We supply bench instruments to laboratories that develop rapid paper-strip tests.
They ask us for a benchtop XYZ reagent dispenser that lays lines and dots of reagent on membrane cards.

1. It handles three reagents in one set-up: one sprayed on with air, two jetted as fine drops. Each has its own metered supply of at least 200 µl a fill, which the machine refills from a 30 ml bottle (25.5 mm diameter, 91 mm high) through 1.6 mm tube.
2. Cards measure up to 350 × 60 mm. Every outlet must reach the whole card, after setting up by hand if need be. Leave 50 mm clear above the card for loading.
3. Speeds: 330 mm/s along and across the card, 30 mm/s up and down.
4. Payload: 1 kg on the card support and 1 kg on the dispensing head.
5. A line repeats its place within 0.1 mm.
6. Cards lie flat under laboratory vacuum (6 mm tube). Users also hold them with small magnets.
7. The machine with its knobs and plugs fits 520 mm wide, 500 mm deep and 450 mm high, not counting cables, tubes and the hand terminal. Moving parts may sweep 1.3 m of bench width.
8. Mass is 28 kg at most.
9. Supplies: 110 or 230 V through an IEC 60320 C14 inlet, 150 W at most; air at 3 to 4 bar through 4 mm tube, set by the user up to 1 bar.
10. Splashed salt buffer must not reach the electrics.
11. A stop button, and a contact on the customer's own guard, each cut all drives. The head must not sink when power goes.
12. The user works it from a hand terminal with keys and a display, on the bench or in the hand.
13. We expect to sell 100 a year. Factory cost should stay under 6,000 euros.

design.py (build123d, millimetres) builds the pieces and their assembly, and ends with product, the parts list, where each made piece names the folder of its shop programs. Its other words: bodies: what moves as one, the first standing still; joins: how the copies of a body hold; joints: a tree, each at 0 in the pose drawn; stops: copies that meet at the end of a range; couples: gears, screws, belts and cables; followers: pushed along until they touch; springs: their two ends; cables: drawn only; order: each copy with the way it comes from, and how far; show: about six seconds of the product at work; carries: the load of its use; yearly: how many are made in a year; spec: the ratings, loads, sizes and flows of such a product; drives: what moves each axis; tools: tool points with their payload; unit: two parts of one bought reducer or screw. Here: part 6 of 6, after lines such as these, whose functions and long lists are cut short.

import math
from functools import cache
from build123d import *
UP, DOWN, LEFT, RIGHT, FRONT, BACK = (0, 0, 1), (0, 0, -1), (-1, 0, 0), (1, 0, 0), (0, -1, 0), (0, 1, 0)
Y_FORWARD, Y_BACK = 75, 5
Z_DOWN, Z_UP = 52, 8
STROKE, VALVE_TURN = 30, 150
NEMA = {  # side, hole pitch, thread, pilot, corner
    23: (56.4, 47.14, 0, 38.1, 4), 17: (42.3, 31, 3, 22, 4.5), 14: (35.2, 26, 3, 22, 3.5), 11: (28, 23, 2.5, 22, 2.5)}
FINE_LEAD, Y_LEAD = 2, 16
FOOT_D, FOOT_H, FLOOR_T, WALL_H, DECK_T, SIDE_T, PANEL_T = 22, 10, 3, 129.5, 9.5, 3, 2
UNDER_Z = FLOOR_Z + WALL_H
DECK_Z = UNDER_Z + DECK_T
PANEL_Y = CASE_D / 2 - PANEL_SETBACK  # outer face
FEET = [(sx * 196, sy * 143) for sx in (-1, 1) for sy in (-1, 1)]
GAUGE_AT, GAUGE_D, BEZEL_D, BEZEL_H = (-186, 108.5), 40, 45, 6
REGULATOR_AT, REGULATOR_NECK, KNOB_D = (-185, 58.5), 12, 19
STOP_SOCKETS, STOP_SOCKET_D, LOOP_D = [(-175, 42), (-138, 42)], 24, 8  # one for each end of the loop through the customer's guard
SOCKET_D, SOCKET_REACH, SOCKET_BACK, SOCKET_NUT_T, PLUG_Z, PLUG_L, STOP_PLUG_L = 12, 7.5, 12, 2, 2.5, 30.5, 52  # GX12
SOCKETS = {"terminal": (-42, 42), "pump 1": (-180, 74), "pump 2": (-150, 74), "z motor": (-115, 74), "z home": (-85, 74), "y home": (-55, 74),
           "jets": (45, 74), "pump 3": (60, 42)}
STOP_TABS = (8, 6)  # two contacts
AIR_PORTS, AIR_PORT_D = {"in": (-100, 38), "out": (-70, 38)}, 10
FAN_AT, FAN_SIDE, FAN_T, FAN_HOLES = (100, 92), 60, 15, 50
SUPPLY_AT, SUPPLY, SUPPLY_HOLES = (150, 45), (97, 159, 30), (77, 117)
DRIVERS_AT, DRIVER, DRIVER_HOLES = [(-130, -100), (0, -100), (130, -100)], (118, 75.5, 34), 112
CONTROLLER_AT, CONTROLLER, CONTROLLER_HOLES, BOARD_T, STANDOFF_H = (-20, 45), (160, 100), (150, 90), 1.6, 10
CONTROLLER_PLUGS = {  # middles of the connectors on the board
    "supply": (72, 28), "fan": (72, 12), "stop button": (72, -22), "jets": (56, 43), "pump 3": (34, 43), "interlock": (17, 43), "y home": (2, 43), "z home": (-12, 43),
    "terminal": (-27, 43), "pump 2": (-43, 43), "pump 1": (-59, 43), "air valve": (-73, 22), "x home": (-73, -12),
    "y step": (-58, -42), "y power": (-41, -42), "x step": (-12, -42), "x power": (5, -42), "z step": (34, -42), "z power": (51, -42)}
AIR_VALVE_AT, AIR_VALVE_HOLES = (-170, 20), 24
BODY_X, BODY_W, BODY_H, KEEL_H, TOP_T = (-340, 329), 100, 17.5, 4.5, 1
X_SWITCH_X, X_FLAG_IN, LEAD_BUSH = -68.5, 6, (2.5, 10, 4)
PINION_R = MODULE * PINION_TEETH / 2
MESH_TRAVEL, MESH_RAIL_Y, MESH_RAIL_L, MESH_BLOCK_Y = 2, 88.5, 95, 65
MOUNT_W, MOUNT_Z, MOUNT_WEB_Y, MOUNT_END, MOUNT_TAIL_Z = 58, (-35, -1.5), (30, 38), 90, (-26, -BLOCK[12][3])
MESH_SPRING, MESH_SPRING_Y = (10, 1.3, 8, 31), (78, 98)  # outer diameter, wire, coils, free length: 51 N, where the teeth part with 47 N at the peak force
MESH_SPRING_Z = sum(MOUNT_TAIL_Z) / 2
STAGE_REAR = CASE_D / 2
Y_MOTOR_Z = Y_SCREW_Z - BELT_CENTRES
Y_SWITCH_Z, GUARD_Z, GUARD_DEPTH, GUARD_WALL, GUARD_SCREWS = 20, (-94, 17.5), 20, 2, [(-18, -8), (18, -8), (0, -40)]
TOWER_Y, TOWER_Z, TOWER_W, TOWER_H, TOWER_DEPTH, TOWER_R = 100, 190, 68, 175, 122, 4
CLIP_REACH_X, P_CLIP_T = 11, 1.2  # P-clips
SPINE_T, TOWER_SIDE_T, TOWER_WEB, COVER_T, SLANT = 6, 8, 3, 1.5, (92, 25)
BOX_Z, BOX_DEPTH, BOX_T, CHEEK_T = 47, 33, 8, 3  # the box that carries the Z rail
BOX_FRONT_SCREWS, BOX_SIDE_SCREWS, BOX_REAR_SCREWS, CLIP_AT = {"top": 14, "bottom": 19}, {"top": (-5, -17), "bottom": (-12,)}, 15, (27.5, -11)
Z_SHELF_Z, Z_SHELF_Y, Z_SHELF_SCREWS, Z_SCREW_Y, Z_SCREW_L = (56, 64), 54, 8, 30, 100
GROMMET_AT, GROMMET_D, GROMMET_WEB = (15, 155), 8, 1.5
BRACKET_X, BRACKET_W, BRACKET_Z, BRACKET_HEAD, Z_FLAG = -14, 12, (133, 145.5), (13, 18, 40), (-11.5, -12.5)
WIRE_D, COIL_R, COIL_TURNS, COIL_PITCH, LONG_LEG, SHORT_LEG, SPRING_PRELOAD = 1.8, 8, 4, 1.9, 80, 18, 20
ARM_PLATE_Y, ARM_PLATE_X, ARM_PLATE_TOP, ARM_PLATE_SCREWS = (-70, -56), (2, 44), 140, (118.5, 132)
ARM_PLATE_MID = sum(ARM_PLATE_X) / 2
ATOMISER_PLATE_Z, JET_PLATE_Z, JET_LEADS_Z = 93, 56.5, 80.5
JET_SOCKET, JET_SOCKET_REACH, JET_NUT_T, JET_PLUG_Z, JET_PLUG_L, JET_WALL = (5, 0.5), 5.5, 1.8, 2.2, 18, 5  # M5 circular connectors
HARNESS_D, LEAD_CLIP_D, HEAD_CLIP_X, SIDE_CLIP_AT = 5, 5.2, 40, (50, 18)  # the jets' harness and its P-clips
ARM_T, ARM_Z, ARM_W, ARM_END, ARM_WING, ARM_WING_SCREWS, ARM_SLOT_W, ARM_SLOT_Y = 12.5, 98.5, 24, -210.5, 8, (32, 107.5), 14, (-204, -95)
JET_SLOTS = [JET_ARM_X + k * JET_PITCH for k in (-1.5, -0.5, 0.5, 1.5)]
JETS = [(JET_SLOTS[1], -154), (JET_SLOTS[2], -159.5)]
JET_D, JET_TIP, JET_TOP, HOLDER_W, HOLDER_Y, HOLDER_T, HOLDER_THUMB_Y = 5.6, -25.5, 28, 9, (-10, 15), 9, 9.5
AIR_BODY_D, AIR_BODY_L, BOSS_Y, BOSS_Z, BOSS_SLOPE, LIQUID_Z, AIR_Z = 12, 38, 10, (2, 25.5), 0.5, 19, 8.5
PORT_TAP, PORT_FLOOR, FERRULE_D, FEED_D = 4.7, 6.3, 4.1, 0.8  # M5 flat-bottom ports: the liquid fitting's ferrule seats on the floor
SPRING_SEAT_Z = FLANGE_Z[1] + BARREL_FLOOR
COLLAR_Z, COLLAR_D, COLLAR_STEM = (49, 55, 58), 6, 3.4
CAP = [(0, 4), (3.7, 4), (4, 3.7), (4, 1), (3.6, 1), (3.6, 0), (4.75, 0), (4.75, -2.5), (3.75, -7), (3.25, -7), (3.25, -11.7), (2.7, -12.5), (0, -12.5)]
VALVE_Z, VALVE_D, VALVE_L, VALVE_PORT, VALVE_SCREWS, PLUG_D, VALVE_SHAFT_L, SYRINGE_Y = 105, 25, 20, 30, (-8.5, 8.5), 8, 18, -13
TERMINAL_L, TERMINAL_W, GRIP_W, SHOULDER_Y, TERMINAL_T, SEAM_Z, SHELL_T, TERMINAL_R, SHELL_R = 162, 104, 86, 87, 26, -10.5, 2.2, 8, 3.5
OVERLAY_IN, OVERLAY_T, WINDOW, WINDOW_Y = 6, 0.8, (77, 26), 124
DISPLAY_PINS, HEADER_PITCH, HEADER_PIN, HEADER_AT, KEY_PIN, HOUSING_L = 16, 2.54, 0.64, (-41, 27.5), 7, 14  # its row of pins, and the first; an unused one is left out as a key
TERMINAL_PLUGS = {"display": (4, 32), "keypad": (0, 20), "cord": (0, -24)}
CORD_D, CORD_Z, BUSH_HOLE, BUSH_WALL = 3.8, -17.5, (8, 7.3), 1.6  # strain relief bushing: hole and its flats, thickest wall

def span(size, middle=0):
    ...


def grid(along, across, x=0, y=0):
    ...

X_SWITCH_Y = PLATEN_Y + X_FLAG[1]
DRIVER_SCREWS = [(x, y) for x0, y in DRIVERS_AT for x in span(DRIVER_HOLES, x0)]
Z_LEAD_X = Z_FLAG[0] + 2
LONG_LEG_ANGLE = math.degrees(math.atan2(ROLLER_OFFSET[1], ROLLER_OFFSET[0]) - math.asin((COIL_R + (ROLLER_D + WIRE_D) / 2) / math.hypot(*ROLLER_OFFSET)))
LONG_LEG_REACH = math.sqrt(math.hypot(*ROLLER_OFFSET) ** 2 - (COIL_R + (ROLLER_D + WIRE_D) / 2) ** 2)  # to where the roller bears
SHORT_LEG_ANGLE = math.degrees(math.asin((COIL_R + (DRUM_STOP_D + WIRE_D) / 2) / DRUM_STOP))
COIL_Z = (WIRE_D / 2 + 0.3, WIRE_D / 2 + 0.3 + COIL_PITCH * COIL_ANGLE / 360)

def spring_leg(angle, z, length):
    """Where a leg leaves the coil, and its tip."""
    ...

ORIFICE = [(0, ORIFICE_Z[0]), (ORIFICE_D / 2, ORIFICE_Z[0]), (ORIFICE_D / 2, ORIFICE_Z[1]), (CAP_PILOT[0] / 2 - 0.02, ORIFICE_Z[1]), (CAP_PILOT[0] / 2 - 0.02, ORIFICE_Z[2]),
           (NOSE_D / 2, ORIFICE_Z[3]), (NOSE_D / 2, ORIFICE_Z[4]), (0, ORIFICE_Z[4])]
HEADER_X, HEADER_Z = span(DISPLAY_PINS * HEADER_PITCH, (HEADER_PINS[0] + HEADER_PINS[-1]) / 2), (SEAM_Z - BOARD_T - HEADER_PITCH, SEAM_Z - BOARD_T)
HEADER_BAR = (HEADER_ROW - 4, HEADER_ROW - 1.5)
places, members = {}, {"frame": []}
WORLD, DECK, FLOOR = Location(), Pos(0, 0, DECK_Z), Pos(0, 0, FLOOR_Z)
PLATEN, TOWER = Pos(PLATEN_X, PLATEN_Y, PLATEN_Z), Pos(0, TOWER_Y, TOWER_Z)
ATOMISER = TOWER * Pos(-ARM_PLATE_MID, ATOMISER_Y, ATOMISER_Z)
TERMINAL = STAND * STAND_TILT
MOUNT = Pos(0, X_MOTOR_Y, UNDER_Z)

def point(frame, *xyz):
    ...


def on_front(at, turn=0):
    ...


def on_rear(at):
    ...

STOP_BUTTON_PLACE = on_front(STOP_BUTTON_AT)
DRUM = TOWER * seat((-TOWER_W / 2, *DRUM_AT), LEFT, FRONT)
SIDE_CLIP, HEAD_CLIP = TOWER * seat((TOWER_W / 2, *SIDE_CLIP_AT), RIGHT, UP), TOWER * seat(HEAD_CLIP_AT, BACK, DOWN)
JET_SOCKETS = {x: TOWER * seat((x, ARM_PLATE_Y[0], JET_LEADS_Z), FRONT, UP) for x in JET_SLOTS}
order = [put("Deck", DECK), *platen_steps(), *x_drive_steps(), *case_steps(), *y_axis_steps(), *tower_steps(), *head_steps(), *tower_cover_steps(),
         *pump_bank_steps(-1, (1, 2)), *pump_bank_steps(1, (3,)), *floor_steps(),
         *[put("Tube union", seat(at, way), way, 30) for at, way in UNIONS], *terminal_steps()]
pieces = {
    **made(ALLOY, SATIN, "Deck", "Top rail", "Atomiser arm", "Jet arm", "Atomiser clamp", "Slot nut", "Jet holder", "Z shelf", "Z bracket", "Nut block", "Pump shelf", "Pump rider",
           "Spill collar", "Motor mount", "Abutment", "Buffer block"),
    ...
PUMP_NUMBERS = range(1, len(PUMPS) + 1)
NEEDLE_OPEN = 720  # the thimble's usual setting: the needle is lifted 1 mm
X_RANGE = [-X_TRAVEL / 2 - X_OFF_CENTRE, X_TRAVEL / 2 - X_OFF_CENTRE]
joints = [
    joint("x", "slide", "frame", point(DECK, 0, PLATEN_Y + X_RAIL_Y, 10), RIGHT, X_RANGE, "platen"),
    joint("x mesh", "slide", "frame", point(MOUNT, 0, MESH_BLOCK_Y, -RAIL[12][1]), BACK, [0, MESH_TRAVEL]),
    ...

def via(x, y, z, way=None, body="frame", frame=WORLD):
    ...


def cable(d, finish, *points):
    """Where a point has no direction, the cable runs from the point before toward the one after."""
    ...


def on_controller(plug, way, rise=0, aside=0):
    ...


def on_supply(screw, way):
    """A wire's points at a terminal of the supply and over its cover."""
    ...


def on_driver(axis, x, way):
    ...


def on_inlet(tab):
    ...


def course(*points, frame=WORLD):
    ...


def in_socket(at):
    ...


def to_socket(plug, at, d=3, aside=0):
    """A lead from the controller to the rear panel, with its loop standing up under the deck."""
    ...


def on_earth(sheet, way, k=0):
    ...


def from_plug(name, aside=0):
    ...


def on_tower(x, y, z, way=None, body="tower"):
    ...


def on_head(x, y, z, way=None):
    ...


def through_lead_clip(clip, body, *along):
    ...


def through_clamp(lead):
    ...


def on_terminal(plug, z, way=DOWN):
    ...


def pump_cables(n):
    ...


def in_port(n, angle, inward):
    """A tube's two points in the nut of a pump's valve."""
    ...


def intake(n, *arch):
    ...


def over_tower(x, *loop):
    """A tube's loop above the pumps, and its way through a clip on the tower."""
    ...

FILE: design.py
def jet_cables(n):
    (x, y), top, lane = JETS[n - 1], JET_PLATE_Z + ARM_T, 2.2 * n - 3.3
    return [
        cable(2, LEAD, via(0, 0, JET_PLUG_Z + JET_PLUG_L - 2, UP, "head", JET_SOCKETS[x]), on_head(x, y + 40, top + 14), on_head(x, y + JET_D / 2, top + 10.2, FRONT)),
        cable(1.6, TUBE, *in_port(n, VALVE_PORT, False), *over_tower(lane - CLIP_AT[0] - CLIP_REACH_X, *JET_LOOPS[n - 1]), on_head(-8, -85, 174 - 5 * n), on_head(x, y + 8, 135), on_head(x, y, top + JET_TOP, DOWN))]


def jet_harness():
    """From the rear panel through a clip on the tower and one on the head, where its wires part for the sockets."""
    held, back = through_lead_clip(HEAD_CLIP, "head", -5, 4.5), ARM_PLATE_Y[0] + JET_WALL + 2
    return [cable(HARNESS_D, LEAD, from_plug("jets"), via(SOCKETS["jets"][0], 262, 125), on_tower(50, 125, 25), *through_lead_clip(SIDE_CLIP, "tower", -6, 6),
                  on_tower(54, 5, 32), on_tower(76, -22, 54), on_head(68, -48, 76), *held),
            *[cable(1.2, LEAD, held[-1], on_head(x, back, JET_LEADS_Z, FRONT)) for x in JET_SLOTS[:-1]],
            cable(1.2, LEAD, held[-1], on_head(JET_SLOTS[-1] - 5, back + 6.5, JET_LEADS_Z, FRONT), on_head(JET_SLOTS[-1] - 2, back, JET_LEADS_Z, (0.8, -0.6, 0)))]


def coiled(*middle):
    """Points on a cord that is wound about a smooth line."""
    line = Edge.make_spline([Vector(p) for p in middle])
    count = 4 * round(line.length / CORD_PITCH)
    points = []
    for k in range(count + 1):
        along = line.tangent_at(k / count)
        across, turn = along.cross(Vector(UP)).normalized(), k * math.pi / 2
        out = across * math.cos(turn) + along.cross(across) * math.sin(turn)
        points.append(via(*(line.position_at(k / count) + out * CORD_COIL_R), along.cross(out) * CORD_COIL_R + along * CORD_PITCH / math.tau))
    return points


LEAD, TUBE, AIR_TUBE = "black rubber", "#d5dae6 plastic", "black plastic"
JET_LOOPS = [[(-150, 77, 304), (-120, 128, 302), (-100, 165, 307), (-80, 184, 333), (-60, 162, 363), (-48, 125, 371)], [(-105, 110, 308), (-70, 169, 327), (-52, 142, 357)]]
CORD_COIL_R, CORD_PITCH = 5.5, 6.5
CORD_COURSE = [(-123, -380, 8), (-141, -346, 8), (-172, -300, 8), (-216, -262, 8), (-262, -222, 8), (-291, -166, 8), (-302, -104, 8), (-304, -40, 8), (-304, 25, 8),
               (-303, 90, 8), (-301, 148, 9), (-290, 199, 15), (-262, 240, 29), (-215, 265, 52)]
REGULATOR_PLACE, AIR_VALVE_PLACE = on_front(REGULATOR_AT), FLOOR * Pos(*AIR_VALVE_AT)
cables = [
    *[cable(2.4, colour, *on_inlet(tab), *course((x, 98, 98), (x, 58, 114), (x, 42, 86), (x, 70, 66), (x, 104, 64)), *on_supply(screw, DOWN))
      for colour, tab, screw, x in (("brown rubber", "live", 3, 180), ("blue rubber", "neutral", 2, 171))],
    cable(2.4, "green rubber", *on_inlet("earth"), *course((165, 108, 66), (152, 88, 102), (135, 108, 118), (128, 134, 85), (126, 142, 36)), on_earth("floor", LEFT)),
    cable(2.4, "green rubber", on_earth("floor", RIGHT, 2), *course((56, 140, 28), (72, 144, 42), (128, 130, 62), (153, 121, 64)), *on_supply(1, DOWN)),
    cable(2.4, "green rubber", on_earth("floor", RIGHT, 1), *course((80, 104, 32), (66, 104, 80), (66, 126, 120), (80, 140, 95), (90, 150, 56), (102, 166, 45)), on_earth("rear panel", LEFT)),
    cable(2.4, "green rubber", on_earth("rear panel", RIGHT, 1), *course((137, 162, 82), (146, 150, 108), (166, 144, 130)), on_earth("deck rear", LEFT)),
    cable(2.4, "green rubber", on_earth("deck front", RIGHT), *course((195, 55, 134), (200, -100, 120), (178, -160, 114), (172, -168, 80)), on_earth("front panel", LEFT)),
    cable(1.5, "green rubber", *on_supply(0, UP), via(SUPPLY_AT[0] + 4.75, 117.5, 51, RIGHT), *on_supply(1, DOWN)),
    cable(2.4, "red rubber", *on_supply(-3, UP), via(92, 94, 62), on_controller("supply", DOWN, 12, 2.5)),
    cable(2.4, LEAD, *on_supply(-1, UP), via(100, 88, 70), on_controller("supply", DOWN, 12, -2.5)),
    cable(2.5, LEAD, on_controller("fan", UP), *course((58, 42, 85), (68, 65, 128), (76, 105, 115), (80, 128, 76)), via(FAN_AT[0] - 20, PANEL_Y - PANEL_T - FAN_T, FAN_AT[1] - 26, BACK)),
    cable(2.5, LEAD, on_controller("air valve", UP), via(-125, 45, 58), via(8.5, 0, 42, LEFT, frame=AIR_VALVE_PLACE)),
    cable(2.5, LEAD, on_controller("x home", UP), *course((-100, 45, 80), (-120, 10, 120), (-125, -50, 85), (-95, -95, 80)),
          *[via(X_SWITCH_X, X_SWITCH_Y, z, UP) for z in (UNDER_Z - 12, UNDER_Z, DECK_Z)]),
    *[cable(1.6, "red rubber", on_controller("stop button", UP, aside=x / 2 + y / 4), *course((60 + y, 15 + x, 85), (95 + y, x - 20, 125), (125 + y, x - 75, 112), (140 + x, -112, 72 + y)),
            via(x, y, -32, UP, frame=STOP_BUTTON_PLACE)) for x, y in grid(*STOP_TABS)],
    *[to_socket("interlock", at, 1.6, aside) for at, aside in zip(STOP_SOCKETS, span(2))], *[to_socket(name, at) for name, at in SOCKETS.items() if name in CONTROLLER_PLUGS],
    *[cable(d, LEAD, on_controller(f"{axis} {kind}", UP), via((DRIVERS_AT[k][0] + x + CONTROLLER_AT[0] + CONTROLLER_PLUGS[f"{axis} {kind}"][0]) / 2, -34, 56), on_driver(axis, x, FRONT))
      for k, axis in enumerate("yxz") for kind, d, x in (("step", 3, -24), ("power", 4, 14))],
    cable(5, LEAD, on_driver("x", 32, BACK), *course((50, -30, 50), (66, -8, 78), (38, 8, 86), (6, -18, 66)), via(0, NEMA[23][0] / 2 - 4, MOUNT_Z[0] - 51.5, FRONT, "x mesh", MOUNT)),
    cable(5, LEAD, on_driver("y", 32, BACK), via(-112, 0, 20), via(-112, 90, 20), via(-50, 130, 22), via(0, STAGE_REAR - 43.5, DECK_Z + Y_MOTOR_Z - NEMA[17][0] / 2 + 4, UP)),
    cable(5, LEAD, on_driver("z", 32, BACK), *course((158, -35, 66), (112, 0, 122), (55, 62, 104), (-30, 40, 70), (-95, 85, 96), (-114, 130, 80)), in_socket(SOCKETS["z motor"])),
    cable(5, LEAD, from_plug("z motor"), via(-95, 268, 112), via(-35, 268, 180), on_tower(-6, 118, 8), *through_clamp("z motor"),
          on_tower(0, Z_SCREW_Y + NEMA[17][0] / 2 - 4, Z_SHELF_Z[0] - 29.5, FRONT)),
    cable(2, LEAD, from_plug("z home"), via(-70, 256, 108), via(-15, 258, 176), on_tower(6, 118, 8), *through_clamp("z home"), on_tower(14, 64, 20), on_tower(17, 66, 60, UP), on_tower(17, 62, 135),
          *[on_tower(GROMMET_AT[0], y, GROMMET_AT[1], FRONT) for y in (SPINE_T + 8, 0)], on_tower(7, -8, 156, LEFT), on_tower(-3, -5, 158),
          on_tower(Z_LEAD_X, -5, 165, (-0.2, -0.3, 1)), on_tower(Z_LEAD_X, Z_FLAG[1] + 1, TOWER_H - BOX_T + 2.4, FRONT)),
    cable(2.5, LEAD, from_plug("y home"), via(-45, 242, 112), via(-8, 224, 166), via(0, STAGE_REAR + 24, Y_SWITCH_Z, FRONT, frame=DECK), via(0, STAGE_REAR, Y_SWITCH_Z, FRONT, frame=DECK)),
    *[c for n in PUMP_NUMBERS for c in pump_cables(n)],
    cable(CORD_D, LEAD, on_terminal("cord", SEAM_Z - BOARD_T, (0, -1, -0.5)), via(0, 8, CORD_Z, FRONT, "terminal", TERMINAL),
          via(0, -6, CORD_Z, FRONT, "terminal", TERMINAL), via(-70, -385, 5, None, "terminal"), via(-96, -390, 3), *coiled(*CORD_COURSE),
          via(-172, 268, 58), via(-110, 268, 47), via(SOCKETS["terminal"][0] - 13, 245, 41), via(0, 0, PLUG_L, DOWN, frame=on_rear(SOCKETS["terminal"]))),
    cable(0.4, "grey plastic", on_terminal("keypad", -OVERLAY_T), on_terminal("keypad", SEAM_Z)),
    cable(1, "grey plastic", via(sum(HEADER_X) / 2, HEADER_BAR[0] - HOUSING_L, sum(HEADER_Z) / 2, FRONT, "terminal", TERMINAL), via(-14, 116, SEAM_Z - 7, None, "terminal", TERMINAL),
          via(-TERMINAL_PLUGS["display"][0], 98, sum(HEADER_Z) / 2, FRONT, "terminal", TERMINAL), on_terminal("display", sum(HEADER_Z) / 2, FRONT)),
    cable(4, AIR_TUBE, via(0, 0, -SOCKET_BACK, DOWN, frame=on_rear(AIR_PORTS["in"])), via(-135, 112, 34), via(-195, 55, 52), via(-195, -60, 58), via(0, 0, -48, UP, frame=REGULATOR_PLACE)),
    cable(4, AIR_TUBE, via(0, 11, -38, BACK, frame=REGULATOR_PLACE), via(-185, -112, 94, UP), via(0, 0, -34, UP, frame=on_front(GAUGE_AT))),
    cable(4, AIR_TUBE, via(11, 0, -38, RIGHT, frame=REGULATOR_PLACE), *course((-140, -122, 78), (-138, -85, 122), (-158, -58, 90), (-168, -42, 42)), via(0, -17, 13, BACK, frame=AIR_VALVE_PLACE)),
    cable(4, AIR_TUBE, via(0, 17, 13, BACK, frame=AIR_VALVE_PLACE), *course((-166, 68, 48), (-145, 72, 105), (-108, 98, 100), (-76, 122, 48)), in_socket(AIR_PORTS["out"])),
    cable(4, AIR_TUBE, via(0, 0, 12, UP, frame=on_rear(AIR_PORTS["out"])), via(-68, 262, 75), via(-52, 268, 160), on_tower(-44, 105, 12), on_tower(-42, 0, 22), on_head(-30, -72, 48),
          on_head(-ARM_PLATE_MID, -119, 62), via(0, BOSS_Y + 4, AIR_Z, FRONT, "head", ATOMISER)),
    intake(1, (-186, 12, 330), (-222, 20, 333), (-216, 46, 315)), intake(2, (-158, 0, 360), (-172, 25, 360), (-160, 50, 322)), intake(3, (118, 22, 348), (124, 48, 338)),
    *jet_harness(), *[c for n in (1, 2) for c in jet_cables(n)],
    cable(1.6, TUBE, *in_port(3, VALVE_PORT, False), *over_tower(CLIP_AT[0] + CLIP_REACH_X, (178, 78, 318), (105, 110, 312), (62, 176, 346)), on_head(30, -85, 168), on_head(-2, -112, 120), on_head(-6, -122, 88),
          via(0, BOSS_Y + 17, LIQUID_Z, FRONT, "head", ATOMISER), via(0, BOSS_Y - PORT_FLOOR, LIQUID_Z, FRONT, "head", ATOMISER))]

product = {
    "name": "Benchtop XYZ reagent dispenser",
    "yearly": 100,
    "pieces": pieces,
    "bodies": members,

    "joins": [
        ["Platen top-1", "Platen body-1", "glue"], ["Name plate-1", "Front panel-1", "glue"],
        ["Spill collar-1", "Deck-1", "glue"], ["Lead bush-1", "Deck-1", "press"], ["Inlet boot-1", "Mains inlet-1", "press"],
        ["Flag pin-1", "Platen body-1", "press"], ["Flag pin-2", "Carriage-1", "press"], ["Flag pin-3", "Z bracket-1", "press"],
        *[j for n in (1, 2) for j in ([f"Dowel-{n}", "Carriage-1", "press"], [f"Pinion bearing-{n}", "Motor mount-1", "press"], [f"Bumper-{n}", "Box face-1", "glue"])],
        ["Coupling-1", "Pinion-1", "clamp"], ["Coupling-1", "X motor shaft-1", "clamp"],
        *[[f"Clinch nut-{n + 1}", "Floor-1", "press"] for n in range(len(FEET + DRIVER_SCREWS))],
        ["Floor stud-1", "Floor-1", "press"], ["Panel stud-1", "Front panel-1", "press"], ["Rear stud-1", "Rear panel-1", "press"],
        ["Screw bearing-1", "Stage front-1", "press"], ["Screw bearing-2", "Motor plate-1", "press"], ["Screw bearing-3", "Motor plate-1", "press"],
        ["Orifice-1", "Liquid tube-1", "weld"], ["Needle collar-1", "Needle-1", "solder"],  # a laser weld all round; silver solder
        ["Atomiser clamp-1", "Atomiser barrel-1", "clamp"],
        *[j for n in PUMP_NUMBERS for j in ([f"Flag pin-{n + 3}", f"Pump rider-{n}", "press"], [f"Bottle clip-{n}", f"Bottle-{n}", "clamp"])],
        *[j for n in PUMP_NUMBERS for j in ([f"Valve sensor-{n}", f"Pump front-{n}", "glue"], *[[f"Valve magnet-{2 * n - k}", f"Magnet hub-{n}", "glue"] for k in (1, 0)])],
        ["Display pane-1", "Terminal front-1", "glue"], ["Display film-1", "Terminal front-1", "glue"], ["Display plug-1", "Display-1", "press"],
        ["Gauge dial-1", "Gauge case-1", "press"], ["Gauge glass-1", "Gauge case-1", "press"], ["Vacuum collar-1", "Vacuum fitting-1", "press"],
        *[[f"Stand pad-{n}", "Stand-1", "glue"] for n in range(1, 5)],
        ["Cradle-1", "Stand-1", "glue"], ["Keypad-1", "Terminal front-1", "glue"], ["Cord bush-1", "Terminal back-1", "snap"], ["Terminal back-1", "Cradle-1", "rests"]],
    "joints": joints,
    "stops": [
        {"joint": "x", "at": X_RANGE[0], "between": ["Buffer-2", "Platen body-1"]}, {"joint": "x", "at": X_RANGE[1], "between": ["Buffer-1", "Platen body-1"]},
        {"joint": "x mesh", "at": 0, "between": ["Pinion-1", "Rack-1"]}, {"joint": "x mesh", "at": MESH_TRAVEL, "between": ["Motor mount-1", "Abutment-1"]},
        {"joint": "needle", "at": 0, "between": ["Needle-1", "Orifice-1"]},
        {"joint": "y", "at": -Y_BACK, "between": ["Y buffer-3", "Carriage-1"]}, {"joint": "y", "at": Y_FORWARD, "between": ["Y buffer-1", "Nut block-1"]},
        {"joint": "z", "at": -Z_DOWN, "between": ["Bumper-1", "Z bracket-1"]}, {"joint": "z", "at": Z_UP, "between": ["Bumper-2", "Z bracket-1"]},
        *[{"joint": f"plunger {n}", "at": at, "between": [f"Plunger pin-{n}", f"Pump front-{n}"]} for n in PUMP_NUMBERS for at in (0, STROKE)]],
    "couples": [
        {"follows": "x pinion", "drive": "x", "ratio": math.degrees(1 / PINION_R), "between": ["Pinion-1", "Rack-1"]},
        {"follows": "y screw", "drive": "y", "ratio": 360 / Y_LEAD, "between": ["Y lead screw-1", "Y lead nut-1"], "unit": True},
        {"follows": "y motor", "drive": "y screw", "between": ["Pulley-2", "Pulley-1"], "belt": "Timing belt-1"},
        {"follows": "z screw", "drive": "z", "ratio": -360 / FINE_LEAD, "between": ["Z motor screw-1", "Z motor nut-1"], "unit": True},
        *[{"follows": f"pump screw {n}", "drive": f"plunger {n}", "ratio": -360 / FINE_LEAD, "between": [f"Pump motor screw-{n}", f"Pump motor nut-{n}"], "unit": True} for n in PUMP_NUMBERS]],
    "followers": [{"joint": "needle", "between": ["Needle collar-1", "Micrometer thimble-1"], "toward": 1}],
    "springs": [{"copy": "Return spring-1", "from": ["head", point(ATOMISER, 0, 0, SPRING_SEAT_Z)], "to": ["needle", point(ATOMISER, 0, 0, COLLAR_Z[1])]},
                {"copy": "Mesh spring-1", "from": ["x mesh", point(MOUNT, 0, MESH_SPRING_Y[0], MESH_SPRING_Z)], "to": ["frame", point(MOUNT, 0, MESH_SPRING_Y[1], MESH_SPRING_Z)]},
                {"copy": "Balance spring-1", "from": ["tower", point(DRUM, *spring_leg(SHORT_LEG_ANGLE, COIL_Z[0], -SHORT_LEG)[1])],
                 "to": ["head", point(DRUM, *spring_leg(LONG_LEG_ANGLE, COIL_Z[1], LONG_LEG_REACH)[1])]}],
    # Rated forces: half the holding torque (a third above 600 rpm), through the pinion's radius, the screw's lead or the gearbox, and their efficiency.
    "drives": [
        {"joint": "x", "by": ["X motor-1", "X motor shaft-1"], "rated": 65, "peak": 130, "speed": 330},
        {"joint": "y", "by": ["Y motor-1", "Y motor shaft-1"], "rated": 35, "peak": 60, "speed": 330},
        {"joint": "z", "by": ["Z motor-1", "Z motor screw-1"], "rated": 70, "peak": 120, "speed": 30},
        *[d for n in PUMP_NUMBERS for d in (
            {"joint": f"plunger {n}", "by": [f"Pump motor-{n}", f"Pump motor screw-{n}"], "rated": 35, "peak": 60, "speed": 25},
            {"joint": f"valve {n}", "by": [f"Valve motor-{n}", f"Valve motor shaft-{n}"], "rated": 0.18, "peak": 0.54, "speed": 600})]],
    "tools": [{"on": "Air cap-1", "at": point(ATOMISER, 0, 0, CAP[-1][1]), "payload_kg": 1}, {"on": "Platen top-1", "at": point(PLATEN, 0, 0, BODY_H + TOP_T), "payload_kg": 1}],
    "cables": cables,
    "order": order,
    "show": [
        {"move": {"y": 25, "z": -48, "thimble": NEEDLE_OPEN, **{f"valve {n}": VALVE_TURN for n in PUMP_NUMBERS}}, "seconds": 1.7, "steady": True},
        {"move": {"x": 195, **{f"plunger {n}": STROKE / 2 for n in PUMP_NUMBERS}}, "seconds": 1.1, "steady": True},
        {"move": {"y": 45}, "seconds": 0.3},
        {"move": {"x": 0, **{f"plunger {n}": STROKE for n in PUMP_NUMBERS}}, "seconds": 1.1, "steady": True},
        {"move": {f"valve {n}": 0 for n in PUMP_NUMBERS}, "seconds": 0.4},
        {"move": {"y": 0, "z": 0, "thimble": 0, **{f"plunger {n}": 0 for n in PUMP_NUMBERS}}, "seconds": 1.7, "steady": True}],
    "carries": [{"on": ["Platen top-1"], "newtons": 10}],
    "spec": {"grams": 25000, "volts": 230, "watts": 150, "flows": [
        {"of": "air", "bar": 1, "in": point(ATOMISER, 0, BOSS_Y - 4.5, AIR_Z), "out": point(ATOMISER, 0, 0, CAP[-1][1] + 1)},
        {"of": "water", "bar": 1, "in": point(ATOMISER, 0, BOSS_Y - PORT_FLOOR - 0.5, LIQUID_Z), "out": point(ATOMISER, 0, 0, ORIFICE[-1][1] + 0.5), "open": {"thimble": NEEDLE_OPEN}, "shut": {"thimble": 0}}]},
}
